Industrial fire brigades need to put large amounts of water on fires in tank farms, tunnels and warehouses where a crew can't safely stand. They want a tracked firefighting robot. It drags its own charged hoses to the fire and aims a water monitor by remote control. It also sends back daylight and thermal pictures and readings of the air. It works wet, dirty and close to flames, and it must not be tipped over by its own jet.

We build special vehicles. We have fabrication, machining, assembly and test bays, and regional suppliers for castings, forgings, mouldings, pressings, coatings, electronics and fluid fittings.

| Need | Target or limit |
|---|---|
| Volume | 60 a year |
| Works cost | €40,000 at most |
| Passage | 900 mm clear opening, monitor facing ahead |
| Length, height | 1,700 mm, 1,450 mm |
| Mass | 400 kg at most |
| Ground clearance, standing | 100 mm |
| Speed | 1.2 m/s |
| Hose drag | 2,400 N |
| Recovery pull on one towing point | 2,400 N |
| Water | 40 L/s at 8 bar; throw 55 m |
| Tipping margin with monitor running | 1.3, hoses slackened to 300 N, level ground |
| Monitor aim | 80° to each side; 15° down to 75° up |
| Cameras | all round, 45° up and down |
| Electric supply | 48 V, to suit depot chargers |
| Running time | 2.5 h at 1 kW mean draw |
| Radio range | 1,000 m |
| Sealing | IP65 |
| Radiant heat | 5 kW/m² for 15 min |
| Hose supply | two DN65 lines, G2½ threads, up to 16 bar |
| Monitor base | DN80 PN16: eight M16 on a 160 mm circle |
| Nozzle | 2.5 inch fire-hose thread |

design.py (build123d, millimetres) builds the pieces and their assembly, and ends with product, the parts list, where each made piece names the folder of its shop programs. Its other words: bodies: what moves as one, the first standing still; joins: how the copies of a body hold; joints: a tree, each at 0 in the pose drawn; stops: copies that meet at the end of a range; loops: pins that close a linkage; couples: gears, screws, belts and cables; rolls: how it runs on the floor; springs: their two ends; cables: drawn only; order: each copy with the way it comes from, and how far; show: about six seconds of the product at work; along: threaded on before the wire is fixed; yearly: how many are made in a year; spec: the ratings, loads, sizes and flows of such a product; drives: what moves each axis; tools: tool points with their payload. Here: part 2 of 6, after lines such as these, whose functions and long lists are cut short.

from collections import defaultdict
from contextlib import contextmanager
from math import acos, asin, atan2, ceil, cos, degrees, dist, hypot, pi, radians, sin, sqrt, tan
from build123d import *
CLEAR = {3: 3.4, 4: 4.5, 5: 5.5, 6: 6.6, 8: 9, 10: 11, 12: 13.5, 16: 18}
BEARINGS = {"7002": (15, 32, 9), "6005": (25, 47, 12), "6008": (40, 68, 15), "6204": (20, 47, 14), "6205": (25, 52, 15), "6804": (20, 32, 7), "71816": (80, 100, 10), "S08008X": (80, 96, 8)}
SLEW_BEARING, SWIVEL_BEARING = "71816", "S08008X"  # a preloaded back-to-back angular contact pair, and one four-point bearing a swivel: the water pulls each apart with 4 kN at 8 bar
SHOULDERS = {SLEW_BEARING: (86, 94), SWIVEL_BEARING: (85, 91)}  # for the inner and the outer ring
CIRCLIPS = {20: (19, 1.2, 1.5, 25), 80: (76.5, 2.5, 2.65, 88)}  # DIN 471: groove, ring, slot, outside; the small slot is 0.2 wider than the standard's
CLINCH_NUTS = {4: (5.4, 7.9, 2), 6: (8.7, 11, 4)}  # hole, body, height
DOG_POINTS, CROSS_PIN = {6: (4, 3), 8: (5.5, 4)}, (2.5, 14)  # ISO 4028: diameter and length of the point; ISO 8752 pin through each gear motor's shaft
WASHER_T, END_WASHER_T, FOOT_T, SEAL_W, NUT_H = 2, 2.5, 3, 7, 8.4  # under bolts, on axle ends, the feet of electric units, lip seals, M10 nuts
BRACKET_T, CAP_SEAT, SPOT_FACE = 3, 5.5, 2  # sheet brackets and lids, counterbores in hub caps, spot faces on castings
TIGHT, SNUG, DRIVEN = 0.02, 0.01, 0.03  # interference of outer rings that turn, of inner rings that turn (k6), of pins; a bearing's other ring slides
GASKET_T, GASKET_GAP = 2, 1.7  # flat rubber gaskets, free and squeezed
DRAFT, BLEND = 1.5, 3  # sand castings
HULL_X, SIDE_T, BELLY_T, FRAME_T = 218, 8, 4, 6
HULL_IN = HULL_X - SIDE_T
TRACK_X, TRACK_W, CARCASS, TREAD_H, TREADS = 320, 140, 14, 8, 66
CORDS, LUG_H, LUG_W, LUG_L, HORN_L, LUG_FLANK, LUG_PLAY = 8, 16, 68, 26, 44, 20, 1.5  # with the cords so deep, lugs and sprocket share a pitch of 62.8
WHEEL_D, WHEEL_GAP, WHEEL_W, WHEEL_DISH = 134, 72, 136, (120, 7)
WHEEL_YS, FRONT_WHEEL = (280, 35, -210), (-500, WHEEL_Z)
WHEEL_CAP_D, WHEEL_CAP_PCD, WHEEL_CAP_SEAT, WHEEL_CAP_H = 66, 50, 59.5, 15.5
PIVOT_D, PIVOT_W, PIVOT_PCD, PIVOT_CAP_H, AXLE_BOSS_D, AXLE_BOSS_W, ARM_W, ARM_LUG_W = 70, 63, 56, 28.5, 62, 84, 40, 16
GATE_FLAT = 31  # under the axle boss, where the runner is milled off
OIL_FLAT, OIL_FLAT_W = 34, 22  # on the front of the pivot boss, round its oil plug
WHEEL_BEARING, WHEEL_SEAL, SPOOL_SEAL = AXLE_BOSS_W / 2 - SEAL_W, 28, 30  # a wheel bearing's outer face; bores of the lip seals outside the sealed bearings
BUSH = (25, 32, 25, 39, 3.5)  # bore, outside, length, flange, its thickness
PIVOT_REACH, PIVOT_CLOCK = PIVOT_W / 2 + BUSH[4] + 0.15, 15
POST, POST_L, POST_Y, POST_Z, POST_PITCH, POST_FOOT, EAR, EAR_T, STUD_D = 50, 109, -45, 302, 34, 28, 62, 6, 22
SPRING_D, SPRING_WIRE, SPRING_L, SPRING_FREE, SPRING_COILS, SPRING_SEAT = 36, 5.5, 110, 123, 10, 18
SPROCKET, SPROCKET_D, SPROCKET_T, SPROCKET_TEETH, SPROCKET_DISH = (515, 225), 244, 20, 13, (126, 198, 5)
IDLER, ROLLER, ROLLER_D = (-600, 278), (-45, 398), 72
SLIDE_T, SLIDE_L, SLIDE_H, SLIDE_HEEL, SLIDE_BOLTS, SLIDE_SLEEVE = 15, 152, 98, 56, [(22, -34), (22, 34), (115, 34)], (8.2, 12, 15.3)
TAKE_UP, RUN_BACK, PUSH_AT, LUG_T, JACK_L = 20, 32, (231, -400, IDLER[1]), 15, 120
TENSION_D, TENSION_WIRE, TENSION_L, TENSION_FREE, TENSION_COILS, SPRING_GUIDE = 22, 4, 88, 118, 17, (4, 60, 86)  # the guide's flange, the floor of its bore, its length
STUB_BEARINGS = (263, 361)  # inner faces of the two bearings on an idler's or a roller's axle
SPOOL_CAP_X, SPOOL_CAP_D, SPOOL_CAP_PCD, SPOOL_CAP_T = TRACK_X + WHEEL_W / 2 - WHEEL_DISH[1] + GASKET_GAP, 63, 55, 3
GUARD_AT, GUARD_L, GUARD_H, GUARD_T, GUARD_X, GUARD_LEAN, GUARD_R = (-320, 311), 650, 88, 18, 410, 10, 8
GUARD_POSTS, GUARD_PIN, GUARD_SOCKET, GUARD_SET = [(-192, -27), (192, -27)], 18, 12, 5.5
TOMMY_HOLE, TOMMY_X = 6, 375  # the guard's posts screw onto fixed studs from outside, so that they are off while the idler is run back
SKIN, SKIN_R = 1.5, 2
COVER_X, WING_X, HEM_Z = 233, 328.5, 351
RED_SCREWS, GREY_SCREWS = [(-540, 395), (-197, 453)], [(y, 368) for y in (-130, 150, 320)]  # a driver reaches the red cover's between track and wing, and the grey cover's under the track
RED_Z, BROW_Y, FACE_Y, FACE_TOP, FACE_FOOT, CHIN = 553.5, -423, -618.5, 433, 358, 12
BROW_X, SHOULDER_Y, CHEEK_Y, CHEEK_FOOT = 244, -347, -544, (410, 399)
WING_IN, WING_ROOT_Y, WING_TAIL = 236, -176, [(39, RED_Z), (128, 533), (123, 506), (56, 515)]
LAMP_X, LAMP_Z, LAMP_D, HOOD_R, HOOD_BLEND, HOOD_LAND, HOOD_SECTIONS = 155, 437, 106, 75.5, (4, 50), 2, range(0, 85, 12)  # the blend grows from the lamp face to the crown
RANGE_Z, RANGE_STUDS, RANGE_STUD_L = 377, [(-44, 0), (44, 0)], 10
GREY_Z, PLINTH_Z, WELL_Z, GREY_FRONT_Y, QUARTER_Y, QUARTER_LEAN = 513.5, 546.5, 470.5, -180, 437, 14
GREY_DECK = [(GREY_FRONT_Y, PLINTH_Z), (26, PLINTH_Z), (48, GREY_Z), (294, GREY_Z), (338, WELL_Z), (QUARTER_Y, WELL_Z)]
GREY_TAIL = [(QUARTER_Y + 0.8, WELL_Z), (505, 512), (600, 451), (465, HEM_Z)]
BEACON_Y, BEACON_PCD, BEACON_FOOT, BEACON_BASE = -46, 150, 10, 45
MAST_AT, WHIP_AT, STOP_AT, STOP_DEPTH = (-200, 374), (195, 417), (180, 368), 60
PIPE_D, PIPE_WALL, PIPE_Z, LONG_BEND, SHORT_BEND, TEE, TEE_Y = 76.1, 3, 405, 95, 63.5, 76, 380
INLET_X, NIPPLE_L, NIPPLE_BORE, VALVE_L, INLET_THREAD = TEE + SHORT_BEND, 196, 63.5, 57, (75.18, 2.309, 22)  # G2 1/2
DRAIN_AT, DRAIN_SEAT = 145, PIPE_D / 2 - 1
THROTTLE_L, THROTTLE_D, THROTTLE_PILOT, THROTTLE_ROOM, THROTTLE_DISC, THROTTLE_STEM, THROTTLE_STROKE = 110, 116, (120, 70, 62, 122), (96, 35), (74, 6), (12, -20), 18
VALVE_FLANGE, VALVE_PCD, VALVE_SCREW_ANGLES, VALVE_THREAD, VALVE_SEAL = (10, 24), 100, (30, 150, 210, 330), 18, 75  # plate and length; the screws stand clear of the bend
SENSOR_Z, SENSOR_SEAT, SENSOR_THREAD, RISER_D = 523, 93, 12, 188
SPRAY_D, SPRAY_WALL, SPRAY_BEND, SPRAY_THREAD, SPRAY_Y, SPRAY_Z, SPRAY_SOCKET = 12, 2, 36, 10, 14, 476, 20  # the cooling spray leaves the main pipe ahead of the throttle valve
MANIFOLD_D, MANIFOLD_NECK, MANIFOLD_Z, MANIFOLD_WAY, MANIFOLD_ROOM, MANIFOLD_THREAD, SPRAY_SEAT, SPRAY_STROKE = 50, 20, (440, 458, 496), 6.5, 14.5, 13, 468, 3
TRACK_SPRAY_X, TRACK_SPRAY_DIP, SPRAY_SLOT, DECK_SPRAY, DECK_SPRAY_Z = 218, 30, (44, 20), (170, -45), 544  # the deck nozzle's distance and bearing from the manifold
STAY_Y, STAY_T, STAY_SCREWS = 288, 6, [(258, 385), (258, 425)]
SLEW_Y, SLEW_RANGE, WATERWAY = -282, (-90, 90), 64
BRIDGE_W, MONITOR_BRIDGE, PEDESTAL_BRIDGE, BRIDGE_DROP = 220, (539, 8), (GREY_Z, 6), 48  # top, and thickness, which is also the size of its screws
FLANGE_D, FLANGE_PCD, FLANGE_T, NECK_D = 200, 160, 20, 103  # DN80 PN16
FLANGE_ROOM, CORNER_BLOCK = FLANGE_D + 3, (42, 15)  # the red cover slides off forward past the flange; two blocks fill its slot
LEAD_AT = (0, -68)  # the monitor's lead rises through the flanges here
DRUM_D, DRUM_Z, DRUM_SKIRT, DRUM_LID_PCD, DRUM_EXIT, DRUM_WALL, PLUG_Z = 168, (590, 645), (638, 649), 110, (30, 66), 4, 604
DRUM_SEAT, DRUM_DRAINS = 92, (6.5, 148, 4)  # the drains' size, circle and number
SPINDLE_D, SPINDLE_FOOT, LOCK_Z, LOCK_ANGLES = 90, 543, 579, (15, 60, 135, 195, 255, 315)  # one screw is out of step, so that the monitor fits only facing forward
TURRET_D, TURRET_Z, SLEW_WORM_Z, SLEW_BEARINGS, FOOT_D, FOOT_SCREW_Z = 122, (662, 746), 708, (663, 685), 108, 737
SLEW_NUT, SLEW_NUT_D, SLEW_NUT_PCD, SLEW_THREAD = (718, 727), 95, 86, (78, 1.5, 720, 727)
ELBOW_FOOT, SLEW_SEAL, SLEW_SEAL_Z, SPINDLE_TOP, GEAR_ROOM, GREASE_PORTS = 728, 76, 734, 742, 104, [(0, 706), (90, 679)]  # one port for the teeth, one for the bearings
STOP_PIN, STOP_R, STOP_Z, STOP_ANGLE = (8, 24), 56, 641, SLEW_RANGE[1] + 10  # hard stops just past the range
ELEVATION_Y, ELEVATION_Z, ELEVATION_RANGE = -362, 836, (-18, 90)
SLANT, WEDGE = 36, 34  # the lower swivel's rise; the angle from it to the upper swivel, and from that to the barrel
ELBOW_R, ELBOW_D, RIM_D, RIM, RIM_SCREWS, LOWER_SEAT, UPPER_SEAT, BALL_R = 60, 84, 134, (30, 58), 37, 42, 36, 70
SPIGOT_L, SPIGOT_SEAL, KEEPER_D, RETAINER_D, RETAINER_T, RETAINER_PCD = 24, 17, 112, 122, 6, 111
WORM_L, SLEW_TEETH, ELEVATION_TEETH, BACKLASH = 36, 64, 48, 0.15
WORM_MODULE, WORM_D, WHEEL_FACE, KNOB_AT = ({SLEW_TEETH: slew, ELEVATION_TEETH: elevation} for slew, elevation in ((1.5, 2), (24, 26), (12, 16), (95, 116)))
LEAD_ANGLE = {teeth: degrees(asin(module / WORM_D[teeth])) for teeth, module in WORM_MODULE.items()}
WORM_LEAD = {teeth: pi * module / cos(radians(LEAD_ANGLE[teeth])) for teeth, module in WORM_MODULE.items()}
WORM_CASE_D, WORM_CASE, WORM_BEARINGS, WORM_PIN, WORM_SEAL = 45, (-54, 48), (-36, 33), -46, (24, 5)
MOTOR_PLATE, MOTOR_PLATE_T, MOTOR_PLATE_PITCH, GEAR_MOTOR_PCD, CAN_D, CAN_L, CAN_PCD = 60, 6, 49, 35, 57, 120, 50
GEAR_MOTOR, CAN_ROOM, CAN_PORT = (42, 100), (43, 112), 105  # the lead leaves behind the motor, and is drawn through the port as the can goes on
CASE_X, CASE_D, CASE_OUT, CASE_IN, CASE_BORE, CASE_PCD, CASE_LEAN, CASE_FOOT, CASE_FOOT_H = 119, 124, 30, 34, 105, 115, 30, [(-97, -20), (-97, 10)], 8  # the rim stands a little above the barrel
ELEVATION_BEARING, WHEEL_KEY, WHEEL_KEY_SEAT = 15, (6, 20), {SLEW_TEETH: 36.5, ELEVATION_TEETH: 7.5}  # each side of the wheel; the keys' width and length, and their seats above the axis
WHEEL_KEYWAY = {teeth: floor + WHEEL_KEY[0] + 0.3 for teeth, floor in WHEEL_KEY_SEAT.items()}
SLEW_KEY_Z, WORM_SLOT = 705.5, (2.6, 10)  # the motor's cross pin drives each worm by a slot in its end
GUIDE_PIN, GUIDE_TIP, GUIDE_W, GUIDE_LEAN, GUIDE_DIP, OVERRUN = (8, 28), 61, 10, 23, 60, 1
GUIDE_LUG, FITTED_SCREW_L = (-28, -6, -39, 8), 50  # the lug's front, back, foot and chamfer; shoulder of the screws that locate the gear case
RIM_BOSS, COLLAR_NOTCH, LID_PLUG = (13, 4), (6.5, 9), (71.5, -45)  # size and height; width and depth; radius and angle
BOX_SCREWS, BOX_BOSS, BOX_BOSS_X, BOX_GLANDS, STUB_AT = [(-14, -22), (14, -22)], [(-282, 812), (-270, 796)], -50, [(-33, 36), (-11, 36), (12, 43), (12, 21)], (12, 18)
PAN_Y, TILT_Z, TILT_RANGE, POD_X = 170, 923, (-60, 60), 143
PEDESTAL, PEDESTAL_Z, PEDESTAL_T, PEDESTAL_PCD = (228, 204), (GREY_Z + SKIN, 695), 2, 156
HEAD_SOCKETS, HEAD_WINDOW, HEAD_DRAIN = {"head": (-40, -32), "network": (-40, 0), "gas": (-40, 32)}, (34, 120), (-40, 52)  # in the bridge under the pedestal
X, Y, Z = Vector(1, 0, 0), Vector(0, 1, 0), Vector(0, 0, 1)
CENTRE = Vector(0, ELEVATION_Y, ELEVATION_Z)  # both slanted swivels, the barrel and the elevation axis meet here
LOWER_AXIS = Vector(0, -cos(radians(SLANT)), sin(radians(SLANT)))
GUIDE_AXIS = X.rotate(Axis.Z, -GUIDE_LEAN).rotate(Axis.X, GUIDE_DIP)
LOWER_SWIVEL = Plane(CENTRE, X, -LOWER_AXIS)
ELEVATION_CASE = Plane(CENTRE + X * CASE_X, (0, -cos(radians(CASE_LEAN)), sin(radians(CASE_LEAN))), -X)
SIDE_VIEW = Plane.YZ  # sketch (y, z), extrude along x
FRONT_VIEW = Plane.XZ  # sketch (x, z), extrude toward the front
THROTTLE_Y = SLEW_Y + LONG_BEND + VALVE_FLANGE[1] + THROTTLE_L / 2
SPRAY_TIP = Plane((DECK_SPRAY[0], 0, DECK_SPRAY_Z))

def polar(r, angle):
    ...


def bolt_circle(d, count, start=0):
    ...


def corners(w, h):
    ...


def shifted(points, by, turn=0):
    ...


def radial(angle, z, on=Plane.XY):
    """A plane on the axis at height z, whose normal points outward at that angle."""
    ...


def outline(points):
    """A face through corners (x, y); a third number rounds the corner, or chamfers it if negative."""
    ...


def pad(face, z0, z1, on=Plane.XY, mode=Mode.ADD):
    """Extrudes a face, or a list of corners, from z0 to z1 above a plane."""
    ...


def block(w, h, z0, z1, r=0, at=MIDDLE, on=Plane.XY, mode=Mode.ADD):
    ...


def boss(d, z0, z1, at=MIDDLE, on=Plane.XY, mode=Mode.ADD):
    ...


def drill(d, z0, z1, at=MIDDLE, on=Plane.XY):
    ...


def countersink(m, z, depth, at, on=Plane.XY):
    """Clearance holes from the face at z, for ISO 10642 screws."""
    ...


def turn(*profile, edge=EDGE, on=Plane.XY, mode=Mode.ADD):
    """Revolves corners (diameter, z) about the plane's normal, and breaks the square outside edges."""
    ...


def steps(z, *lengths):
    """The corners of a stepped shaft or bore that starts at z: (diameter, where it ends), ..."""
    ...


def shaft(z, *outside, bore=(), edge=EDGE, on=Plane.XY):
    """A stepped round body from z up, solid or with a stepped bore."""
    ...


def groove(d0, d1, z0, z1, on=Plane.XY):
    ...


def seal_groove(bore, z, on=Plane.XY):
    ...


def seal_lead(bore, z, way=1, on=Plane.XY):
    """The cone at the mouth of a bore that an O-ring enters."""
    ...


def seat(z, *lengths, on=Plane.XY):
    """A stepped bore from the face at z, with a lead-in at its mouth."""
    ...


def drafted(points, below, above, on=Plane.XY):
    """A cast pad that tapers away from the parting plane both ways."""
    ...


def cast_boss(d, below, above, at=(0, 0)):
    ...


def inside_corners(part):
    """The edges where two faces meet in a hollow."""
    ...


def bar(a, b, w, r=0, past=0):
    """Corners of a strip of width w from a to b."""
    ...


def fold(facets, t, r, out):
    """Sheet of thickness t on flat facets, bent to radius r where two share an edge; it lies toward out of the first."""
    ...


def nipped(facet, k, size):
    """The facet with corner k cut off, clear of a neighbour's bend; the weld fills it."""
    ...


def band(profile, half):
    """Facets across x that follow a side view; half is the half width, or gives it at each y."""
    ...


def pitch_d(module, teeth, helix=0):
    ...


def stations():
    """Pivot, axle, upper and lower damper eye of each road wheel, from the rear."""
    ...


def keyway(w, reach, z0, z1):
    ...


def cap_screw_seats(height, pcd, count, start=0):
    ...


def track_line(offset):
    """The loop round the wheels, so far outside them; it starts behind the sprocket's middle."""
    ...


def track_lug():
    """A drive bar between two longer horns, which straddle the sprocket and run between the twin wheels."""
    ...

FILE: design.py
def make_track():
    cords, lug = track_line(CORDS), track_lug()
    along = lambda count: [Plane(cords @ (k / count), cords % (k / count), (cords % (k / count)).cross(Z)).location for k in range(count)]
    tread = [(-13, 63), (-13, 34), (-2, 29), (-2, 11), (12, 11), (12, 38), (1, 43), (1, 63)]
    blocks = [Solid.extrude(outline([(u, s * v) for u, v in tread]), Z * (CARCASS + TREAD_H)) for s in (-1, 1)]
    with BuildPart() as track:
        pad(Face(track_line(CARCASS)), -TRACK_W / 2, TRACK_W / 2)
        add([b.moved(place) for place in along(TREADS) for b in blocks])
        pad(Face(track_line(CARCASS + TREAD_H)), -TRACK_W, TRACK_W, mode=Mode.INTERSECT)
        pad(Face(track_line(0)), -TRACK_W, TRACK_W, mode=Mode.SUBTRACT)
        add([lug.moved(place) for place in along(round(cords.length * SPROCKET_TEETH / (pi * (SPROCKET_D + 2 * CORDS))))])  # drive and guide lugs
    return track.part


# ======== Suspension; an arm's pivot is its origin

def arm_points(station):
    pivot, axle, _, eye, _ = stations()[station]
    return shifted([axle, eye], (-pivot[0], -pivot[1]))


def arm_casting(station, stock=0):
    axle, eye = arm_points(station)
    with BuildPart() as arm:
        cast_boss(PIVOT_D + 1.5, PIVOT_W / 2 + stock, PIVOT_W / 2 + stock)
        cast_boss(AXLE_BOSS_D + 1.5, AXLE_BOSS_W / 2 + stock, AXLE_BOSS_W / 2 + stock, axle)
        drafted(bar((0, 0), axle, 30), ARM_W / 2, ARM_W / 2)
        if station < len(WHEEL_YS):
            lug = [(axle[0] * 0.2, axle[1] * 0.2), axle, (eye[0] + 13, eye[1] - 36), (eye[0] + 13, eye[1] + 13, 12), (eye[0] - 46, eye[1] + 13, 20), (axle[0] * 0.2 + 24, axle[1] * 0.2 + 8, 8)]
        else:
            lug = [(-12, -12), (12, 12), (eye[0] + 14, eye[1] - 45, 20), (eye[0] + 14, eye[1] + 13, 13), (eye[0] - 14, eye[1] + 13, 13), (eye[0] - 12, eye[1] - 60, 45)]  # the bell crank's lever
        drafted(lug, ARM_LUG_W / 2, ARM_LUG_W / 2)
        fillet(inside_corners(arm.part), BLEND)
    return arm.part


def oil_side(station):
    return 180 if station < len(WHEEL_YS) else 0


def arm(station):
    axle, eye = arm_points(station)
    _, outer, width = BEARINGS["6204"]
    with BuildPart() as machined:
        add(arm_casting(station))
        for s in (-1, 1):
            seat(s * PIVOT_W / 2, (BUSH[1], 0))
            seat(s * AXLE_BOSS_W / 2, (outer - TIGHT, s * (WHEEL_BEARING - width)), (41, 0), on=Plane(axle))
            drill(5, s * PIVOT_W / 2, s * (PIVOT_W / 2 - 15), bolt_circle(PIVOT_PCD, 6, PIVOT_CLOCK))  # on both faces: left and right arms are alike
        drill(10.2, -ARM_LUG_W, ARM_LUG_W, [eye])
        block(20, 4, -AXLE_BOSS_W, AXLE_BOSS_W, at=[(axle[0], axle[1] - GATE_FLAT - 2)], mode=Mode.SUBTRACT)
        flat(OIL_FLAT, 0, OIL_FLAT_W, oil_side(station))
        drill(6, 0, OIL_FLAT, on=radial(oil_side(station), 0))
    return machined.part


def make_trailing_arm():
    return arm(0)


def make_leading_arm():
    return arm(len(WHEEL_YS))


def make_pivot_pin():
    with BuildPart() as pin:
        shaft(HULL_X, (48, TRACK_X - PIVOT_REACH), (BUSH[0] - 0.05, TRACK_X + PIVOT_REACH))
        drill(16, HULL_X, HULL_X + 33)
        drill(10, TRACK_X + PIVOT_REACH - 23, TRACK_X + PIVOT_REACH)
    return pin.part


def make_pivot_cap():
    with BuildPart() as cap:
        turn((BUSH[3] + 0.3, 0), (PIVOT_D, 0), (PIVOT_D, PIVOT_CAP_H, -1), (0, PIVOT_CAP_H), (0, 22), (BUSH[3] + 0.3, 22))
        cap_screw_seats(PIVOT_CAP_H, PIVOT_PCD, 6)
    return cap.part


def make_wheel_axle():
    bore, _, width = BEARINGS["6204"]
    collar = WHEEL_BEARING - width
    with BuildPart() as axle:
        shaft(-52, (bore, -collar), (26, collar), (bore, 52))
        for s in (-1, 1):
            drill(10, s * 52, s * 29)
    return axle.part


def make_wheel_spacer():
    with BuildPart() as spacer:
        shaft(WHEEL_BEARING, (WHEEL_SEAL, WHEEL_GAP / 2 + WHEEL_DISH[1]), bore=20.2)
    return spacer.part


def make_road_wheel():
    dish, depth = WHEEL_DISH
    back, front = WHEEL_GAP / 2, WHEEL_W / 2
    bore = steps(back, (dish, back + depth), (20.03, 53), (CLEAR[10], WHEEL_CAP_SEAT), (WHEEL_CAP_D + 0.2, front - depth), (dish, front))
    with BuildPart() as wheel:
        turn((WHEEL_D, back, 2.5), (WHEEL_D, front, 2.5), (dish, front, -2), *bore[-2:0:-1], (dish, back, -2))
        drill(5, back, front, bolt_circle(WHEEL_CAP_PCD, 4))
    return wheel.part


def make_wheel_cap():
    with BuildPart() as cap:
        turn((30, 0), (WHEEL_CAP_D, 0), (WHEEL_CAP_D, WHEEL_CAP_H, -1), (0, WHEEL_CAP_H), (0, 12), (30, 12))
        cap_screw_seats(WHEEL_CAP_H, WHEEL_CAP_PCD, 4)
    return cap.part


def make_spring_post():
    with BuildPart() as post:
        block(POST, POST, 0, POST_L)
        drill(10, 0, 22, [(s * POST_FOOT / 2, 0) for s in (-1, 1)])
        drill(6, POST_L - 14, POST_L, corners(POST_PITCH, POST_PITCH))
    return post.part


def ear_plate(ways):
    half = [(POST / 2, POST / 2, 0), (POST / 2 + 14, 11, 6), (EAR + 11, 11, 11)]
    ear = lambda s: [(s * x, -s * y, r) for x, y, r in half] + [(s * x, s * y, r) for x, y, r in half[::-1]]
    with BuildPart() as plate:
        pad([p for s in (1, -1) for p in (ear(s) if s in ways else ear(s)[::5])], -EAR_T / 2, EAR_T / 2)
        drill(CLEAR[6], -EAR_T, EAR_T, corners(POST_PITCH, POST_PITCH))
        drill(10.3, -EAR_T, EAR_T, [(s * EAR, 0) for s in ways])
    return plate.part


def make_ear_plate():
    return ear_plate([1])


def make_double_ear_plate():
    return ear_plate([1, -1])


def make_damper_stud():
    with BuildPart() as stud:
        shaft(HULL_X, (STUD_D, TRACK_X - 7), (9.95, HULL_X + POST_L + EAR_T))
        drill(10, HULL_X, HULL_X + 22)
        drill(6, HULL_X + POST_L - 7, HULL_X + POST_L + EAR_T)
    return stud.part


def make_spring():
    with BuildPart() as spring:
        shaft(0, (SPRING_D, SPRING_L), bore=SPRING_D - 2 * SPRING_WIRE, edge=0)
    return spring.part


def stub_axle(*root):
    end = STUB_BEARINGS[1] + BEARINGS["6204"][2] - 0.5
    with BuildPart() as axle:
        shaft(HULL_X, *root, (SPOOL_SEAL, STUB_BEARINGS[0]), (25, STUB_BEARINGS[0] + 17), (24.5, STUB_BEARINGS[1]), (20, end))
        drill(10, end - 23, end)
    return axle.part


def make_idler_axle():
    return stub_axle((29.6, HULL_X + SLIDE_T), (38, 250))


def make_roller_axle():
    with BuildPart() as axle:
        add(stub_axle((38, 250)))
        drill(16, HULL_X, HULL_X + 33)
    return axle.part


def idler_slide_blank():
    top, tail = SLIDE_H / 2, SLIDE_H / 2 - 30
    with BuildPart() as blank:
        pad([(-24, -top, 18), (SLIDE_HEEL, -top, 8), (SLIDE_HEEL, tail, 5), (SLIDE_L, tail, 5), (SLIDE_L, top, 5), (-24, top, 18)], 0, SLIDE_T)
        drill(30.1, 0, SLIDE_T)
    return blank.part


def make_idler_slide():  # it runs greased on three sleeves; its long tail bears on the hull against the track's pull
    width = SLIDE_SLEEVE[1] + 0.2
    with BuildPart() as slide:
        add(idler_slide_blank())
        block(TAKE_UP + RUN_BACK + width, width, 0, SLIDE_T, width / 2, shifted(SLIDE_BOLTS, ((TAKE_UP - RUN_BACK) / 2, 0)), mode=Mode.SUBTRACT)
    return slide.part


def make_slide_sleeve():
    bore, d, length = SLIDE_SLEEVE
    with BuildPart() as sleeve:
        shaft(0, (d, length), bore=bore, edge=0.3)
    return sleeve.part


def make_spring_guide():
    flange, floor, length = SPRING_GUIDE
    with BuildPart() as guide:
        shaft(0, (TENSION_D, flange), (TENSION_D - 2 * TENSION_WIRE - 0.4, length))
        drill(10.2, floor, length)
    return guide.part


def make_idler_spring():
    with BuildPart() as spring:
        shaft(0, (TENSION_D, TENSION_L), bore=TENSION_D - 2 * TENSION_WIRE, edge=0)
    return spring.part


def spool(d, waist, dish, *between):
    """Twin rims in one piece, with room between them for the track's lugs."""
    a, b = TRACK_X - WHEEL_W / 2, TRACK_X + WHEEL_W / 2
    (_, inner, width), outer = BEARINGS["6205"], BEARINGS["6204"][1]
    with BuildPart() as wheel:
        turn((d, a, 2.5), (d, b, 2.5), *steps(a, (dish, STUB_BEARINGS[0] - SEAL_W), (inner - TIGHT, STUB_BEARINGS[0] + width), *between, (41, STUB_BEARINGS[1]), (outer - TIGHT, b - WHEEL_DISH[1]), (dish, b))[::-1])
        groove(waist, d + 1, TRACK_X - WHEEL_GAP / 2, TRACK_X + WHEEL_GAP / 2)
        drill(3, SPOOL_CAP_X - 12, b, bolt_circle(SPOOL_CAP_PCD, 4))
    return wheel.part


def make_idler():
    return spool(WHEEL_D, 90, WHEEL_DISH[0])


def make_top_roller():
    return spool(ROLLER_D, ROLLER_D - 2 * LUG_H - 1, SPOOL_CAP_D + 1, (41, STUB_BEARINGS[0] + 17), (30, STUB_BEARINGS[1] - 1.5))


def make_spool_cap():
    """Its spigot stops on the bearing's outer ring, which sets the gasket's squeeze."""
    _, outer, width = BEARINGS["6204"]
    with BuildPart() as cap:
        shaft(STUB_BEARINGS[1] + width, (outer - 0.2, SPOOL_CAP_X), (SPOOL_CAP_D, SPOOL_CAP_X + SPOOL_CAP_T), (45, SPOOL_CAP_X + 7.5))
        drill(41, 0, SPOOL_CAP_X + 5.7)
        drill(CLEAR[3], SPOOL_CAP_X, SPOOL_CAP_X + SPOOL_CAP_T, bolt_circle(SPOOL_CAP_PCD, 4))
    return cap.part


def make_spool_gasket():
    with BuildPart() as gasket:
        shaft(0, (SPOOL_CAP_D, GASKET_T), bore=BEARINGS["6204"][1], edge=0)
        drill(3.2, 0, GASKET_T, bolt_circle(SPOOL_CAP_PCD, 4))
    return gasket.part


def make_guard_post():
    with BuildPart() as post:
        shaft(HULL_X, (STUD_D, GUARD_X - GUARD_T), (GUARD_PIN - 0.1, GUARD_X - GUARD_T + GUARD_SOCKET - 1))
        drill(10, HULL_X, HULL_X + 22)
        drill(TOMMY_HOLE + 0.2, -STUD_D, STUD_D, on=radial(0, TOMMY_X))
    return post.part


def make_side_guard():
    with BuildPart() as guard:
        block(GUARD_L, GUARD_H, 0, GUARD_T, GUARD_H / 2)
        fillet(guard.edges().group_by(Axis.Z)[-1], GUARD_R)
        for x, y in GUARD_POSTS:
            seat(0, (GUARD_PIN, GUARD_SOCKET), on=Plane((x, y)))
            drill(6, -y, GUARD_H / 2, [(x, GUARD_SET)], FRONT_VIEW)
    return guard.part


# ======== Covers, folded and welded

def bonnet_z(y):
    """Height of the sloping bonnet."""
    return RED_Z + (FACE_TOP - RED_Z) * (y - BROW_Y) / (FACE_Y - BROW_Y)


def cheek_x(y):
    """Half width at the cut-off front corners."""
    return WING_X + (y - CHEEK_Y) * (WING_X - BROW_X) / (SHOULDER_Y - BROW_Y)


CREASE_Y = -577
BONNET = Plane((0, BROW_Y, RED_Z), X, (0, FACE_TOP - RED_Z, BROW_Y - FACE_Y)).offset(SKIN)


def hood_blend(angle):
    """Radius of the blend that leaves a lamp hood at this angle above the lamp's axis."""
    return HOOD_BLEND[0] + (HOOD_BLEND[1] - HOOD_BLEND[0]) * sin(radians(angle))


def hood_foot(angle):
    """Where that blend runs into the bonnet: aside from the lamp's axis, and above the floor."""
    x, z = polar(HOOD_R + hood_blend(angle), angle)
    return x, LAMP_Z + z - hood_blend(angle)


def make_red_cover():
    both = lambda half: half + [(-x, y, z) for x, y, z in half[::-1]]
    top = both([(x, y, RED_Z) for x, y in ((BROW_X, BROW_Y), (WING_X, SHOULDER_Y), (WING_X, WING_TAIL[0][0]), (WING_IN, WING_TAIL[0][0]), (WING_IN, WING_ROOT_Y))])
    bonnet = both([(BROW_X, BROW_Y, RED_Z), *[(cheek_x(y), y, bonnet_z(y)) for y in (CREASE_Y, FACE_Y)]])
    flank = [(SHOULDER_Y, RED_Z), *WING_TAIL, (CHEEK_Y, CHEEK_FOOT[0]), (CHEEK_Y, bonnet_z(CREASE_Y))]
    tails = [[(s * WING_IN, *a), (s * WING_X, *a), (s * WING_X, *b), (s * WING_IN, *b)] for s in (-1, 1) for a, b in zip(WING_TAIL, WING_TAIL[1:3])]
    tails = [[(x - 0.4 * (abs(x) == WING_X and z < RED_Z) * x / abs(x), y, z) for x, y, z in f] for f in tails]  # root gap of the corner welds
    foot = [Vector(x + HOOD_LAND + 0.5, (z + SKIN / BONNET.z_dir.Z - BONNET.origin.Z) / BONNET.y_dir.Z) + polar(0.4, angle)  # with the root gap of the hoods' welds
            for angle in range(0, HOOD_SECTIONS.stop, 4) for x, z in [hood_foot(angle)]]
    with BuildPart() as cover:
        fold([top, bonnet, *tails, *[[(s * WING_X, *p) for p in flank] for s in (-1, 1)]], SKIN, SKIN_R, Z)
        block(FLANGE_ROOM, 2 * FLANGE_ROOM, RED_Z, RED_Z + SKIN, FLANGE_ROOM / 2, [(0, SLEW_Y + FLANGE_ROOM / 2)], mode=Mode.SUBTRACT)
        for x in (-LAMP_X, LAMP_X):
            with BuildSketch(BONNET.shift_origin(BONNET.origin + X * x)):
                with BuildLine():
                    Spline(foot)
                    Polyline(foot[0], foot[0] - Y * 5, (0, foot[0].Y - 5))
                    Line(foot[-1], (0, foot[-1].Y))
                    mirror(about=SIDE_VIEW)
                make_face()
            extrude(amount=-SKIN, mode=Mode.SUBTRACT)
    return cover.part


def corner_facet(s):
    a, b = (s * WING_X, CHEEK_Y, bonnet_z(CREASE_Y)), (s * cheek_x(CREASE_Y), CREASE_Y, bonnet_z(CREASE_Y))
    nose = (s * cheek_x(FACE_Y), FACE_Y)
    with BuildPart() as facet:
        fold([nipped([(s * BROW_X, BROW_Y, RED_Z), (s * WING_X, SHOULDER_Y, RED_Z), a, b], 1, 4), [a, b, (*nose, FACE_TOP), (*nose, CHEEK_FOOT[1]), (*a[:2], CHEEK_FOOT[0])]], SKIN, SKIN_R, Z)
    return facet.part


def make_left_facet():
    return corner_facet(1)


def make_right_facet():
    return corner_facet(-1)


def make_lamp_face():
    half = [(COVER_X, FACE_FOOT), (COVER_X, CHEEK_FOOT[1]), (cheek_x(FACE_Y), CHEEK_FOOT[1]), (cheek_x(FACE_Y), FACE_TOP)]
    face = [(x, FACE_Y, z) for x, z in half] + [(-x, FACE_Y, z) for x, z in half[::-1]]
    front, r = FRONT_VIEW.offset(-FACE_Y), HOOD_R + SKIN
    with BuildPart() as panel:
        fold([face, *band([(FACE_Y, FACE_FOOT), (FACE_Y + CHIN, FACE_FOOT - CHIN)], COVER_X)], SKIN, SKIN_R, -Y)
        for x in (-LAMP_X, LAMP_X):
            pad([(x - r, FACE_TOP - 5), (x + r, FACE_TOP - 5), (x + r, LAMP_Z + r, r), (x - r, LAMP_Z + r, r)], 0, SKIN, front)
            drill(LAMP_D + 0.6, 0, SKIN, [(x, LAMP_Z)], front)
        block(71, 19, 0, SKIN, 2, [(0, RANGE_Z)], front, Mode.SUBTRACT)
        drill(CLEAR[4], 0, SKIN, shifted(RANGE_STUDS, (0, RANGE_Z)), front)
    return panel.part


def half_shell(r, z0, z1):
    """The upper half of a cylinder's skin about z."""
    return Face.extrude(Edge.make_three_point_arc((r, 0, z0), (0, r, z0), (-r, 0, z0)), Z * (z1 - z0))


def hood_arch(angle, skin):
    """A section across a lamp hood: blend, crown, blend; on its inside."""
    z, r, crown = hood_foot(angle)[1], hood_blend(angle) - skin, HOOD_R + skin
    floor, back = z - LAMP_Z + skin / BONNET.z_dir.Z, (FACE_TOP - z) * BONNET.y_dir.Y / BONNET.y_dir.Z
    centre = Vector(sqrt((crown + r)**2 - (floor + r)**2), floor + r)
    feet, knees = ([Vector(s * x, y, back) for s in (1, -1)] for x, y, _ in (centre - Y * r, centre * (crown / (crown + r))))
    return Wire([Edge.make_tangent_arc(feet[0], -X, knees[0]), Edge.make_three_point_arc(knees[0], (0, crown, back), knees[1]), Edge.make_tangent_arc(feet[1], X, knees[1])]), feet


def make_lamp_hood():
    def section(angle):
        (inner, low), (outer, high), rim = hood_arch(angle, 0), hood_arch(angle, SKIN), hood_foot(angle)[0] + HOOD_LAND
        lands = [Wire.make_polygon([a, (x, a.Y, a.Z), (x, b.Y, b.Z), b], close=False) for x, a, b in zip((rim, -rim), low, high)]
        return Face(Wire([edge for wire in (inner, outer, *lands) for edge in wire.edges()]))

    with BuildPart() as hood:
        loft([section(angle) for angle in HOOD_SECTIONS])
    return hood.part


def make_red_skirt():
    with BuildPart() as skirt:
        pad([(FACE_Y, FACE_FOOT), (FACE_Y + CHIN, FACE_FOOT - CHIN), (GREY_FRONT_Y - 1, HEM_Z), (GREY_FRONT_Y - 1, RED_Z), (BROW_Y, RED_Z, 10), (FACE_Y, FACE_TOP)], -SKIN / 2, SKIN / 2)
        drill(7.5, -SKIN, SKIN, RED_SCREWS)
    return skirt.part


def quarter_x(y):
    """Half width of the grey cover, which narrows toward the tail."""
    return COVER_X - max(y - QUARTER_Y, 0) * tan(radians(QUARTER_LEAN))


def whip_places():
    return [(s * WHIP_AT[0], WHIP_AT[1]) for s in (-1, 1)]


def head_window(z0, z1, y=0):  # over the head's sockets
    block(*HEAD_WINDOW, z0, z1, 12, shifted([HEAD_SOCKETS["network"]], (0, y)), mode=Mode.SUBTRACT)


def make_grey_deck():
    with BuildPart() as deck:
        fold(band(GREY_DECK, COVER_X), SKIN, SKIN_R, Z)
        for d, at in ((22.3, [STOP_AT, (0, BEACON_Y)]), (16.3, [MAST_AT, *whip_places()]), (26, shifted([polar(*DECK_SPRAY)], (0, SPRAY_Y))),
                      (10.5, shifted(bolt_circle(PEDESTAL_PCD, 4), (0, PAN_Y))), (CLINCH_NUTS[6][0], shifted(bolt_circle(BEACON_PCD, 4, 45), (0, BEACON_Y)))):
            drill(d, WELL_Z, RED_Z, at)
        head_window(GREY_Z, GREY_Z + SKIN, PAN_Y)
    return deck.part


def make_grey_tail():
    (y0, z0), (y1, z1) = GREY_TAIL[-1], GREY_TAIL[-2]
    under = Plane((0, y0, z0), X, (0, z0 - z1, y1 - y0))
    with BuildPart() as tail:
        fold(band(GREY_TAIL, quarter_x), SKIN, SKIN_R, Z)
        block(PIPE_D + 6, 2 * (hypot(y1 - y0, z1 - z0) - 11), -SKIN, 0, 12, [(-INLET_X, 0), (INLET_X, 0)], under, Mode.SUBTRACT)
    return tail.part


def grey_side(s):
    foot, knuckle = (QUARTER_Y, HEM_Z), GREY_DECK[-1]
    views = [[(GREY_FRONT_Y, HEM_Z), *GREY_DECK[:4], knuckle, foot], [foot, knuckle, *GREY_TAIL[1:]]]
    flank, quarter = ([(s * quarter_x(y), y, z) for y, z in view] for view in views)
    with BuildPart() as side:
        fold([flank, nipped(quarter, 3, 4)], SKIN, SKIN_R, X * s)
        drill(7.5, -WING_X, WING_X, GREY_SCREWS, SIDE_VIEW)
        block(44, 2 * (ROLLER[1] + 22 - HEM_Z), -WING_X, WING_X, 21, [(ROLLER[0], HEM_Z)], SIDE_VIEW, Mode.SUBTRACT)  # for the roller's axle
        block(*SPRAY_SLOT, -WING_X, WING_X, 6, [(SPRAY_Y, SPRAY_Z - 2)], SIDE_VIEW, Mode.SUBTRACT)  # for the track's spray, behind the red wing
    return side.part


def make_left_grey_side():
    return grey_side(1)


def make_right_grey_side():
    return grey_side(-1)


# ======== Pipework

VALVE_SCREWS = [polar(VALVE_PCD / 2, angle) for angle in VALVE_SCREW_ANGLES]


def make_main_pipe():
    with BuildPart() as pipe:
        shaft(THROTTLE_Y + THROTTLE_L / 2 + VALVE_FLANGE[1], (PIPE_D, TEE_Y - TEE), bore=PIPE_D - 2 * PIPE_WALL, edge=0)
        drill(MANIFOLD_NECK, 0, PIPE_D, on=radial(270, SPRAY_Y))
    return pipe.part


def make_valve_flange():
    """With the screws of both out, the valve lifts from between them."""
    plate, length = VALVE_FLANGE
    with BuildPart() as flange:
        turn((THROTTLE_D, 0), (THROTTLE_D, plate), (PIPE_D, plate, 3), (PIPE_D, length), *steps(length, (PIPE_D - 2 * PIPE_WALL, 0)))
        drill(CLEAR[8], 0, plate, VALVE_SCREWS)
    return flange.part


def spray_manifold_blank():
    foot, shoulder, top = MANIFOLD_Z
    with BuildPart() as blank:
        shaft(foot, (MANIFOLD_NECK - 0.2, shoulder), (MANIFOLD_D, top), bore=[(MANIFOLD_WAY, SPRAY_SEAT), (MANIFOLD_ROOM, top)], edge=0)
    return blank.part


def make_spray_manifold():
    """The spray valve's plunger shuts on the floor of its chamber."""
    with BuildPart() as manifold:
        add(spray_manifold_blank())
        drill(16, MANIFOLD_Z[2] - MANIFOLD_THREAD, MANIFOLD_Z[2])
        for angle in (0, 180, DECK_SPRAY[1]):
            drill(SPRAY_D + 0.2, SPRAY_SOCKET, MANIFOLD_D, on=radial(angle, SPRAY_Z))
            drill(4.5, 0, SPRAY_SOCKET, on=radial(angle, SPRAY_Z))
    return manifold.part


def make_track_spray_pipe():
    with BuildPart() as pipe:
        shaft(SPRAY_SOCKET, (SPRAY_D, TRACK_SPRAY_X), bore=SPRAY_D - 2 * SPRAY_WALL, edge=0)
    return pipe.part


def make_spray_pipe():
    with BuildPart() as pipe:
        with BuildLine():
            FilletPolyline((SPRAY_SOCKET, 0, SPRAY_Z), (DECK_SPRAY[0], 0, SPRAY_Z), SPRAY_TIP.origin, radius=SPRAY_BEND)
        with BuildSketch(radial(0, SPRAY_Z).offset(SPRAY_SOCKET)):
            Circle(SPRAY_D / 2)
            Circle(SPRAY_D / 2 - SPRAY_WALL, mode=Mode.SUBTRACT)
        sweep()
    return pipe.part


def make_inlet_nipple():
    d, _, length = INLET_THREAD
    with BuildPart() as nipple:
        shaft(0, (PIPE_D, NIPPLE_L - length - 5), (d, NIPPLE_L), bore=NIPPLE_BORE)
        groove(d - 3.4, PIPE_D + 1, NIPPLE_L - length - 5, NIPPLE_L - length)
        drill(10, 0, PIPE_D, on=radial(90, DRAIN_AT))
        drill(15, DRAIN_SEAT, PIPE_D, on=radial(90, DRAIN_AT))
    return nipple.part


def make_riser_flange():
    """Its pilot passes through the bridge and centres the monitor's flange."""
    top = MONITOR_BRIDGE[0] - MONITOR_BRIDGE[1]
    foot, tip = PIPE_Z + LONG_BEND, SPINDLE_FOOT + 13
    with BuildPart() as flange:
        turn(*steps(foot, (PIPE_D, top - 16), (RISER_D, top), (SPINDLE_D - 0.06, SPINDLE_FOOT - 0.5), (79.8, tip)), (WATERWAY, tip), (WATERWAY, top), (PIPE_D - 2 * PIPE_WALL, foot))
        seal_groove(80, tip - 8)
        drill(16, foot, top, bolt_circle(FLANGE_PCD, 8, 22.5))
        drill(13, foot, top, [LEAD_AT])
        drill(9, 0, RISER_D, on=radial(0, SENSOR_Z))
        drill(10, SENSOR_SEAT - SENSOR_THREAD, RISER_D, on=radial(0, SENSOR_Z))
        flat(SENSOR_SEAT, SENSOR_Z, 20)  # the seat of the transmitter's sealing ring
    return flange.part


def make_pipe_stay():
    plan = [(-HULL_IN, STAY_Y - 45), (-HULL_IN, STAY_Y), (HULL_IN, STAY_Y), (HULL_IN, STAY_Y - 45)]
    low, high = PIPE_Z - 55, PIPE_Z + 35
    with BuildPart() as stay:
        fold([[(*a, low), (*a, high), (*b, high), (*b, low)] for a, b in zip(plan, plan[1:])], STAY_T, 9, X)
        block(PIPE_D + 0.2, 2 * PIPE_D, -STAY_Y, STAY_T - STAY_Y, PIPE_D / 2 + 0.1, [(0, PIPE_Z + PIPE_D / 2)], FRONT_VIEW, Mode.SUBTRACT)
        drill(6, -HULL_IN, HULL_IN, STAY_SCREWS, SIDE_VIEW)
    return stay.part


# ======== Monitor: slew

STOP_PINS = [polar(STOP_R, s * STOP_ANGLE) for s in (-1, 1)]

def make_monitor_flange():
    foot = MONITOR_BRIDGE[0]
    with BuildPart() as flange:
        turn((FLANGE_D, foot), (FLANGE_D, foot + FLANGE_T, -1.5), (NECK_D, foot + FLANGE_T, 3), (NECK_D, DRUM_Z[0]), (SPINDLE_D, DRUM_Z[0]), (SPINDLE_D, foot))
        countersink(16, foot + FLANGE_T, FLANGE_T, bolt_circle(FLANGE_PCD, 8, 22.5))
        drill(13, foot, foot + FLANGE_T, [LEAD_AT])
        for angle in LOCK_ANGLES:
            drill(8, 40, NECK_D, on=radial(angle, LOCK_Z))
    return flange.part


def spigot_steps(z):
    """A swivel's spigot: the bearing's shoulder at z, its seat, then the sealed nose."""
    bore, _, width = BEARINGS[SWIVEL_BEARING]
    return (SHOULDERS[SWIVEL_BEARING][0], z), (bore, z + width + CIRCLIPS[80][2]), (bore - 0.3, z + SPIGOT_L)


def spigot_grooves(z):
    bore, _, width = BEARINGS[SWIVEL_BEARING]
    groove(CIRCLIPS[80][0], bore + 1, z + width, z + width + CIRCLIPS[80][2])
    seal_groove(bore, z + SPIGOT_SEAL)


def socket_steps(z, way=1):
    """A swivel's socket, from the bearing's outer face at z: seat, room for the circlip, seal bore."""
    bore, outer, width = BEARINGS[SWIVEL_BEARING]
    return (outer, z + way * width), (SHOULDERS[SWIVEL_BEARING][1], z + way * (width + 3.5)), (bore, z + way * (SPIGOT_L + 0.5))


def socket_lead(z, on):
    _, (_, mouth), (bore, _) = socket_steps(z)
    seal_lead(bore, mouth, on=on)


def make_slew_spindle():
    (thread, _, start, end), seat_end = SLEW_THREAD, SLEW_NUT[0] - 1
    with BuildPart() as spindle:
        shaft(SPINDLE_FOOT, (SPINDLE_D - 0.06, DRUM_Z[0] + 0.3), (DRUM_SEAT + 0.08, DRUM_Z[0] + DRUM_WALL), (99, DRUM_SKIRT[1] - 1), (SHOULDERS[SLEW_BEARING][0], SLEW_BEARINGS[0]),
              (BEARINGS[SLEW_BEARING][0], seat_end), (thread, end), (SLEW_SEAL - 0.3, SPINDLE_TOP), bore=[(80, SPINDLE_FOOT + 14), (WATERWAY, SPINDLE_TOP)])
        seal_lead(80, SPINDLE_FOOT)
        groove(thread - 2.2, thread + 1, seat_end, start)
        seal_groove(SLEW_SEAL, SLEW_SEAL_Z)
        for angle in LOCK_ANGLES:
            drill(DOG_POINTS[8][0] + 0.1, SPINDLE_D / 2 - DOG_POINTS[8][1] - 0.5, SPINDLE_D, on=radial(angle, LOCK_Z))
        drill(STOP_PIN[0] - DRIVEN, STOP_R + 4 - STOP_PIN[1], STOP_R, on=radial(0, STOP_Z))
        wheel_key_seat(SLEW_TEETH, SLEW_KEY_Z)
    return spindle.part


def wheel_key_seat(teeth, z):
    w, length = WHEEL_KEY
    block(length, w, WHEEL_KEY_SEAT[teeth], WHEEL_KEY_SEAT[teeth] + w, w / 2, on=radial(0, z), mode=Mode.SUBTRACT)


def make_slew_nut():  # a pin spanner turns it, and two set screws jam its thread
    with BuildPart() as nut:
        shaft(SLEW_NUT[0], (SLEW_NUT_D, SLEW_NUT[1]), bore=SLEW_THREAD[0])
        drill(4, *SLEW_NUT, bolt_circle(SLEW_NUT_PCD, 2, 90))
        drill(4.2, *SLEW_NUT, bolt_circle(SLEW_NUT_PCD, 4, 45))
    return nut.part


def make_cable_drum():
    (z0, z1), step_z, bore = DRUM_Z, DRUM_SKIRT[0] - 1, DRUM_D - 2 * DRUM_WALL
    with BuildPart() as drum:
        turn((DRUM_SEAT, z0), (DRUM_D, z0, 2), (DRUM_D, step_z), (DRUM_D - 3, step_z), (DRUM_D - 3, z1), (bore, z1), (bore, z0 + DRUM_WALL), (DRUM_SEAT, z0 + DRUM_WALL))
        drill(12, 70, DRUM_D, on=radial(180, PLUG_Z))
        drill(DRUM_DRAINS[0], z0, z0 + DRUM_WALL, bolt_circle(*DRUM_DRAINS[1:], 45))
    return drum.part


def make_drum_lid():
    """Its skirt hangs over the drum's rim; its thick hub carries the stop pins."""
    (hem, hub), top = DRUM_SKIRT, TURRET_Z[0]
    with BuildPart() as lid:
        turn((DRUM_D + 5, hem, 1.5), (DRUM_D + 5, hub, 1.5), (DRUM_D - 2, hub), (DRUM_D - 2, top, 4), *steps(hem, (DRUM_D - 1, DRUM_Z[1] + 1), (DRUM_D - 10, hub), (88, top))[::-1])
        drill(CLEAR[5], hub, top, bolt_circle(DRUM_LID_PCD, 6))
        drill(9.5, hub, hub + CAP_SEAT, bolt_circle(DRUM_LID_PCD, 6))
        drill(9, hub, top, [DRUM_EXIT])
        drill(8, hub, top, [polar(*LID_PLUG)])
        drill(STOP_PIN[0] - DRIVEN, hub, top, STOP_PINS)
    return lid.part


def wheel_pitch_d(teeth):
    return pitch_d(WORM_MODULE[teeth], teeth, LEAD_ANGLE[teeth])


def worm_centres(teeth):
    return round((wheel_pitch_d(teeth) + WORM_D[teeth]) / 2, 1)


def worm_plane(teeth):
    """In a gear case: the worm's axis, with z toward the handwheel and x toward the wheel."""
    return Plane((-worm_centres(teeth), 0, 0), X, Y)


def worm_barrel(teeth, stock):
    x = -worm_centres(teeth)
    boss(WORM_CASE_D, WORM_CASE[0] + 2, WORM_CASE[1] + stock, on=worm_plane(teeth))
    drafted(bar((x, WORM_CASE[0] - stock - 1), (x, WORM_CASE[0] + 10), MOTOR_PLATE + 1), MOTOR_PLATE / 2, MOTOR_PLATE / 2)


def worm_bore(teeth):
    on = worm_plane(teeth)
    block(MOTOR_PLATE + 2, MOTOR_PLATE + 12, WORM_CASE[0] - 5, WORM_CASE[0], 4.5, on=on, mode=Mode.SUBTRACT)
    drill(WORM_CASE_D + 1, WORM_CASE[1], WORM_CASE[1] + 5, on=on)
    seat(WORM_CASE[0], (BEARINGS["7002"][1], WORM_BEARINGS[1] + BEARINGS["7002"][2]), on=on)
    seat(WORM_CASE[1], (WORM_SEAL[0], WORM_BEARINGS[1]), on=on)
    drill(4, WORM_CASE[0], WORM_CASE[0] + 8.5, corners(MOTOR_PLATE_PITCH, MOTOR_PLATE_PITCH), on)


def slew_housing_casting(stock=0):
    with BuildPart() as housing:
        cast_boss(TURRET_D, SLEW_WORM_Z - TURRET_Z[0] + stock, TURRET_Z[1] - SLEW_WORM_Z + stock)
        worm_barrel(SLEW_TEETH, stock)
        drafted(bar((-46, WORM_CASE[0] + 8), (-46, WORM_CASE[0] + 26), 16), MOTOR_PLATE / 2 - 1, MOTOR_PLATE / 2 - 1)  # web behind the flange
    return housing.part


def make_slew_housing():
    foot, top, lower, upper = (z - SLEW_WORM_Z for z in (*TURRET_Z, *SLEW_BEARINGS))
    _, outer, width = BEARINGS[SLEW_BEARING]
    with BuildPart() as housing:
        add(slew_housing_casting())
        seat(top, (FOOT_D, ELBOW_FOOT - 0.5 - SLEW_WORM_Z), (GEAR_ROOM, upper + width))
        seat(upper + width, (outer - TIGHT, upper), (SHOULDERS[SLEW_BEARING][1], foot))
        seat(foot, (outer - TIGHT, lower + width))
        worm_bore(SLEW_TEETH)
        drill(5, foot, foot + 12, bolt_circle(DRUM_LID_PCD, 6))
        for angle in range(0, 360, 90):
            on = radial(angle, FOOT_SCREW_Z - SLEW_WORM_Z)
            drill(6.2, 50, TURRET_D / 2, on=on)
            drill(11.5, TURRET_D / 2 - SPOT_FACE, TURRET_D / 2, on=on)
        for angle, z in GREASE_PORTS:
            drill(8, 45, TURRET_D / 2, on=radial(angle, z - SLEW_WORM_Z))
            drill(11.5, TURRET_D / 2 - SPOT_FACE, TURRET_D / 2, on=radial(angle, z - SLEW_WORM_Z))
    return housing.part


def wheel_gap(teeth, z):
    """The gap that the worm's thread rolls into its wheel, so far from the wheel's middle plane."""
    module, lead, centres, pitch_r, rake = WORM_MODULE[teeth], WORM_LEAD[teeth], worm_centres(teeth), wheel_pitch_d(teeth) / 2, tan(radians(20))

    def flank(s, height):
        r = WORM_D[teeth] / 2 + height * module
        x = sqrt(r**2 - z**2)
        along = s * (lead / 4 - height * module * rake + BACKLASH / 2) + lead * asin(z / r) / (2 * pi)
        contact = (x + pitch_r - centres) / (s * rake * x / r + lead * z / (2 * pi * r**2))
        return Vector(centres - x, contact, z).rotate(Axis.Z, degrees((along - contact) / pitch_r))

    flanks = [[flank(s, height) for height in (1.25, 0.85, 0.4, -0.1, -0.6, -1.2)] for s in (-1, 1)]
    (a, *_, left), (b, *_, right) = flanks
    root = Edge.make_spline([a, (a + b) / 2 - X * module / 4, b], parameters=range(3))
    return Wire([Edge.make_spline(f, parameters=range(len(f))) for f in flanks] + [root, Edge.make_line(left, right)])


def worm_wheel(teeth):  # its throat wraps the worm, so that the teeth bear on a line: 340 MPa at the rated torque
    module, half = WORM_MODULE[teeth], WHEEL_FACE[teeth] / 2
    tip, gap = round(wheel_pitch_d(teeth) + 3.5 * module, 1), Solid.make_loft([wheel_gap(teeth, k * (half + 0.1) / 2) for k in range(-2, 3)])
    with BuildPart() as wheel:
        if teeth == SLEW_TEETH:
            shaft(SLEW_BEARINGS[1] + BEARINGS[SLEW_BEARING][2] - SLEW_WORM_Z, (88, -half), (tip, half), (91, SLEW_NUT[0] - SLEW_WORM_Z), bore=80.03, edge=0.3)
        else:
            shaft(-ELEVATION_BEARING, (24, -14), (40, -half), (tip, half), (40, 13), bore=22, edge=0.3)
        keyway(WHEEL_KEY[0], WHEEL_KEYWAY[teeth], -ELEVATION_BEARING, ELEVATION_BEARING)
        Torus(worm_centres(teeth), WORM_D[teeth] / 2 - module, mode=Mode.SUBTRACT)
        with PolarLocations(0, teeth, 180 / teeth):
            add(gap, mode=Mode.SUBTRACT)
    return wheel.part


def make_slew_wheel():
    return worm_wheel(SLEW_TEETH)


def make_elevation_wheel():
    return worm_wheel(ELEVATION_TEETH)


def worm_journals():
    return (WORM_CASE[0] + 1, WORM_BEARINGS[0] + BEARINGS["7002"][2]), (WORM_BEARINGS[1], WORM_CASE[1] + 3)


def worm_blank(teeth, stock=0):
    bore, ((start, near), (far, end)) = BEARINGS["7002"][0], worm_journals()
    journal, tip, run_out = bore + SNUG + stock, WORM_D[teeth] + 2 * WORM_MODULE[teeth], 2 * WORM_MODULE[teeth]
    with BuildPart() as blank:
        turn((0, start), *steps(start, (journal, near), (19.5, -WORM_L / 2)), *[(tip, s * WORM_L / 2, -run_out) for s in (-1, 1)],
             *steps(WORM_L / 2, (19.5, far), (journal, end), (14, KNOB_AT[teeth] + 12)), (0, KNOB_AT[teeth] + 12))
        drill(8.1, WORM_CASE[0], WORM_CASE[0] + 19)
        block(2 * WORM_SLOT[1], WORM_SLOT[0], -bore, bore, WORM_SLOT[0] / 2, on=radial(0, WORM_CASE[0]), mode=Mode.SUBTRACT)
        drill(5.2, 5.5, bore, on=radial(0, KNOB_AT[teeth] - 7))
    return blank.part


def worm_thread(teeth):
    """Root radius, width of the gap there, and turns to each side of the middle."""
    module, lead = WORM_MODULE[teeth], WORM_LEAD[teeth]
    return WORM_D[teeth] / 2 - 1.25 * module, lead / 2 - 2.5 * module * tan(radians(20)), ceil(WORM_L / 2 / lead) + 1


def worm_shaft(teeth):  # single start, right hand, self-locking
    (root, gap, turns), lead, depth = worm_thread(teeth), WORM_LEAD[teeth], 2.4 * WORM_MODULE[teeth]
    flare = gap / 2 + depth * tan(radians(20))
    section = outline([(root, -gap / 2), (root + depth, -flare), (root + depth, flare), (root, gap / 2)]).moved(Plane.XZ.location)
    one_turn = Solid.sweep(section, Wire([Edge.make_helix(lead, lead, WORM_D[teeth] / 2)]), is_frenet=True)
    with BuildPart() as worm:
        add(worm_blank(teeth))
        for k in range(-turns, turns):
            add(one_turn.moved(Pos(0, 0, (k + 0.25) * lead) * Rot(0, 0, 90)), mode=Mode.SUBTRACT, clean=False)
    return worm.part


def make_worm():
    return worm_shaft(SLEW_TEETH)


def make_elevation_worm():
    return worm_shaft(ELEVATION_TEETH)


def make_worm_sleeve():  # its flange sets the bearings' play and the gasket's squeeze
    with BuildPart() as sleeve:
        shaft(WORM_CASE[0] - GASKET_GAP, (42, WORM_CASE[0]), (31.9, WORM_BEARINGS[0] - 0.1), bore=26)
    return sleeve.part


def make_motor_gasket():
    with BuildPart() as gasket:
        block(MOTOR_PLATE, MOTOR_PLATE, 0, GASKET_T, 4)
        drill(44, 0, GASKET_T)
        drill(CLEAR[4], 0, GASKET_T, corners(MOTOR_PLATE_PITCH, MOTOR_PLATE_PITCH))
    return gasket.part


def make_can_gasket():
    with BuildPart() as gasket:
        shaft(0, (CAN_D, GASKET_T), bore=CAN_ROOM[0], edge=0)
        drill(3.2, 0, GASKET_T, bolt_circle(CAN_PCD, 4))
    return gasket.part


def make_motor_plate():
    with BuildPart() as plate:
        block(MOTOR_PLATE, MOTOR_PLATE, 0, MOTOR_PLATE_T, 4)
        drill(25.3, 0, MOTOR_PLATE_T)
        drill(CLEAR[4], 0, MOTOR_PLATE_T, corners(MOTOR_PLATE_PITCH, MOTOR_PLATE_PITCH))
        countersink(3, MOTOR_PLATE_T, MOTOR_PLATE_T, bolt_circle(GEAR_MOTOR_PCD, 4, 45) + bolt_circle(CAN_PCD, 4))
    return plate.part


def make_motor_can():
    bore, depth = CAN_ROOM
    with BuildPart() as can:
        turn((bore, 0), (CAN_D, 0), (CAN_D, -CAN_L, 19), (0, -CAN_L), (0, -depth), (bore, -depth))
        groove(CAN_D - 1.2, CAN_D + 1, -48, -46.5)
        drill(3, -9, 0, bolt_circle(CAN_PCD, 4))
        drill(6.5, 0, CAN_D, on=radial(0, GASKET_GAP - CAN_PORT))  # the lead is potted in here
    return can.part


# ======== Monitor: elevation

def case_pad():
    """The two screws of the elevation case, in side view."""
    return [tuple(ELEVATION_CASE.from_local_coords(p))[1:] for p in CASE_FOOT]


def elbow_duct(d, below, beyond):
    """A round duct from a height on the slew axis, through the bend, to a distance from the centre."""
    knee = CENTRE - LOWER_AXIS * ((SLEW_Y - ELEVATION_Y) / cos(radians(SLANT)))
    leg = ELBOW_R * tan(radians(45 - SLANT / 2))
    a, b, start = knee - Z * leg, knee + LOWER_AXIS * leg, Vector(0, SLEW_Y, below)
    path = Wire([Edge.make_line(start, a), Edge.make_tangent_arc(a, Z, b), Edge.make_line(b, CENTRE - LOWER_AXIS * beyond)])
    return Solid.sweep(Face(Wire.make_circle(d / 2, Plane(start, Y, Z))), path)


SLEW_PLANE = Plane((0, SLEW_Y, 0))


def lower_elbow_casting(stock=0):
    foot, shoulder = ELBOW_FOOT - stock, TURRET_Z[1] - stock
    with BuildPart() as elbow:
        turn((0, foot), *steps(foot, (FOOT_D - 0.06 + 2 * stock, shoulder)), (118, shoulder), (118, TURRET_Z[1] + 7, 3), (100, TURRET_Z[1] + 9, 4), (70, TURRET_Z[1] + 32), (0, TURRET_Z[1] + 32), edge=0, on=SLEW_PLANE)
        turn((0, RIM[0] - stock), (RIM_D, RIM[0] - stock), (RIM_D, RIM[0] + 14, 3), (114, RIM[0] + 17, 3), (112, RIM[1], 5), (92, RIM[1] + 14, 5), (60, RIM[1] + 20), (0, RIM[1] + 20), edge=0, on=LOWER_SWIVEL)
        add(elbow_duct(ELBOW_D, ELBOW_FOOT + 5, RIM[0] + 5))
        drafted(bar(*case_pad(), 27, 13, 13.5), 0, CASE_X - CASE_IN + stock, SIDE_VIEW)
        drafted(bar(*BOX_BOSS, 20, 9.5, 10), stock - BOX_BOSS_X, 0, SIDE_VIEW)
        turn((0, RIM_D / 2 - 2), (RIM_BOSS[0], RIM_D / 2 - 2), (RIM_BOSS[0] - 1, RIM_D / 2 + RIM_BOSS[1], 2), (0, RIM_D / 2 + RIM_BOSS[1]), edge=0, on=radial(180, RIM_SCREWS, LOWER_SWIVEL))
    return elbow.part


def make_lower_elbow():
    with BuildPart() as elbow:
        add(lower_elbow_casting())
        add(elbow_duct(WATERWAY, ELBOW_FOOT - 5, RIM[0] - 5), mode=Mode.SUBTRACT)
        drill(SLEW_SEAL, ELBOW_FOOT, SPINDLE_TOP + 0.5, on=SLEW_PLANE)
        seat(RIM[0], (KEEPER_D, LOWER_SEAT + 0.2), *socket_steps(LOWER_SEAT), on=LOWER_SWIVEL)
        seal_lead(SLEW_SEAL, ELBOW_FOOT, on=SLEW_PLANE)
        socket_lead(LOWER_SEAT, LOWER_SWIVEL)
        for angle in range(0, 360, 90):
            drill(6, FOOT_D / 2 - 10, FOOT_D / 2 + 1, on=radial(angle, FOOT_SCREW_Z, SLEW_PLANE))
            on = radial(angle + 45, RIM_SCREWS, LOWER_SWIVEL)
            drill(6.2, 50, RIM_D / 2, on=on)
            drill(11.5, RIM_D / 2 - SPOT_FACE, RIM_D / 2 + 1, on=on)
        for d, past_shoulder in ((8, 18), (10.1, 1)):
            drill(d, CASE_X + CASE_FOOT_H - FITTED_SCREW_L - past_shoulder, CASE_X, case_pad(), SIDE_VIEW)
        drill(6, BOX_BOSS_X - 1, BOX_BOSS_X + 12, BOX_BOSS, SIDE_VIEW)
    return elbow.part


def make_bearing_keeper():
    with BuildPart() as keeper:
        shaft(RIM[0], (KEEPER_D - 0.1, LOWER_SEAT), bore=SHOULDERS[SWIVEL_BEARING][1])
        for angle in range(45, 360, 90):
            drill(6, 40, KEEPER_D, on=radial(angle, RIM_SCREWS))
    return keeper.part


RETAINER_SCREWS = [polar(RETAINER_PCD / 2, angle) for angle in range(-7, 240, 60)]  # none under the swan neck


def middle_segment_blank():
    """A ball with the lower swivel's spigot along z."""
    face, crown = RIM[0] - 1, 4 - BALL_R
    with BuildPart() as blank:
        Sphere(BALL_R)
        block(3 * BALL_R, 3 * BALL_R, crown, face, mode=Mode.INTERSECT)
        shaft(face - 5, *spigot_steps(LOWER_SEAT))
        spigot_grooves(LOWER_SEAT)
        seat(LOWER_SEAT + SPIGOT_L, (WATERWAY, -9))
    return blank.part


def upper_axis(elevation):
    """The upper swivel's axis, which keeps the same angle to the lower swivel and to the barrel."""
    between = (LOWER_AXIS - Y.rotate(Axis.X, -elevation)).normalized()
    share = cos(radians(WEDGE)) / between.dot(LOWER_AXIS)
    return between * share - X * sqrt(1 - share**2)


def wedged(axis, toward):
    return Plane(CENTRE, toward - axis * toward.dot(axis), axis)


def guide_way(elevation):
    """The guide pin's direction, as the middle segment sees it."""
    return wedged(-LOWER_AXIS, -upper_axis(elevation)).to_local_coords(CENTRE + GUIDE_AXIS.rotate(Axis.X, -elevation))


def guide_arc():
    """The groove lies in the x-z plane of this frame, so many degrees to each side of z."""
    normal = guide_way(ELEVATION_RANGE[0] + 2).cross(guide_way(ELEVATION_RANGE[1])).normalized()
    ends = [guide_way(end + s * 3 * OVERRUN) for s, end in zip((-1, 1), ELEVATION_RANGE)]
    low, high = ((way - normal * way.dot(normal)).normalized() for way in ends)
    return Plane((0, 0, 0), high - low, high + low), round(low.get_angle(high) / 2, 1)
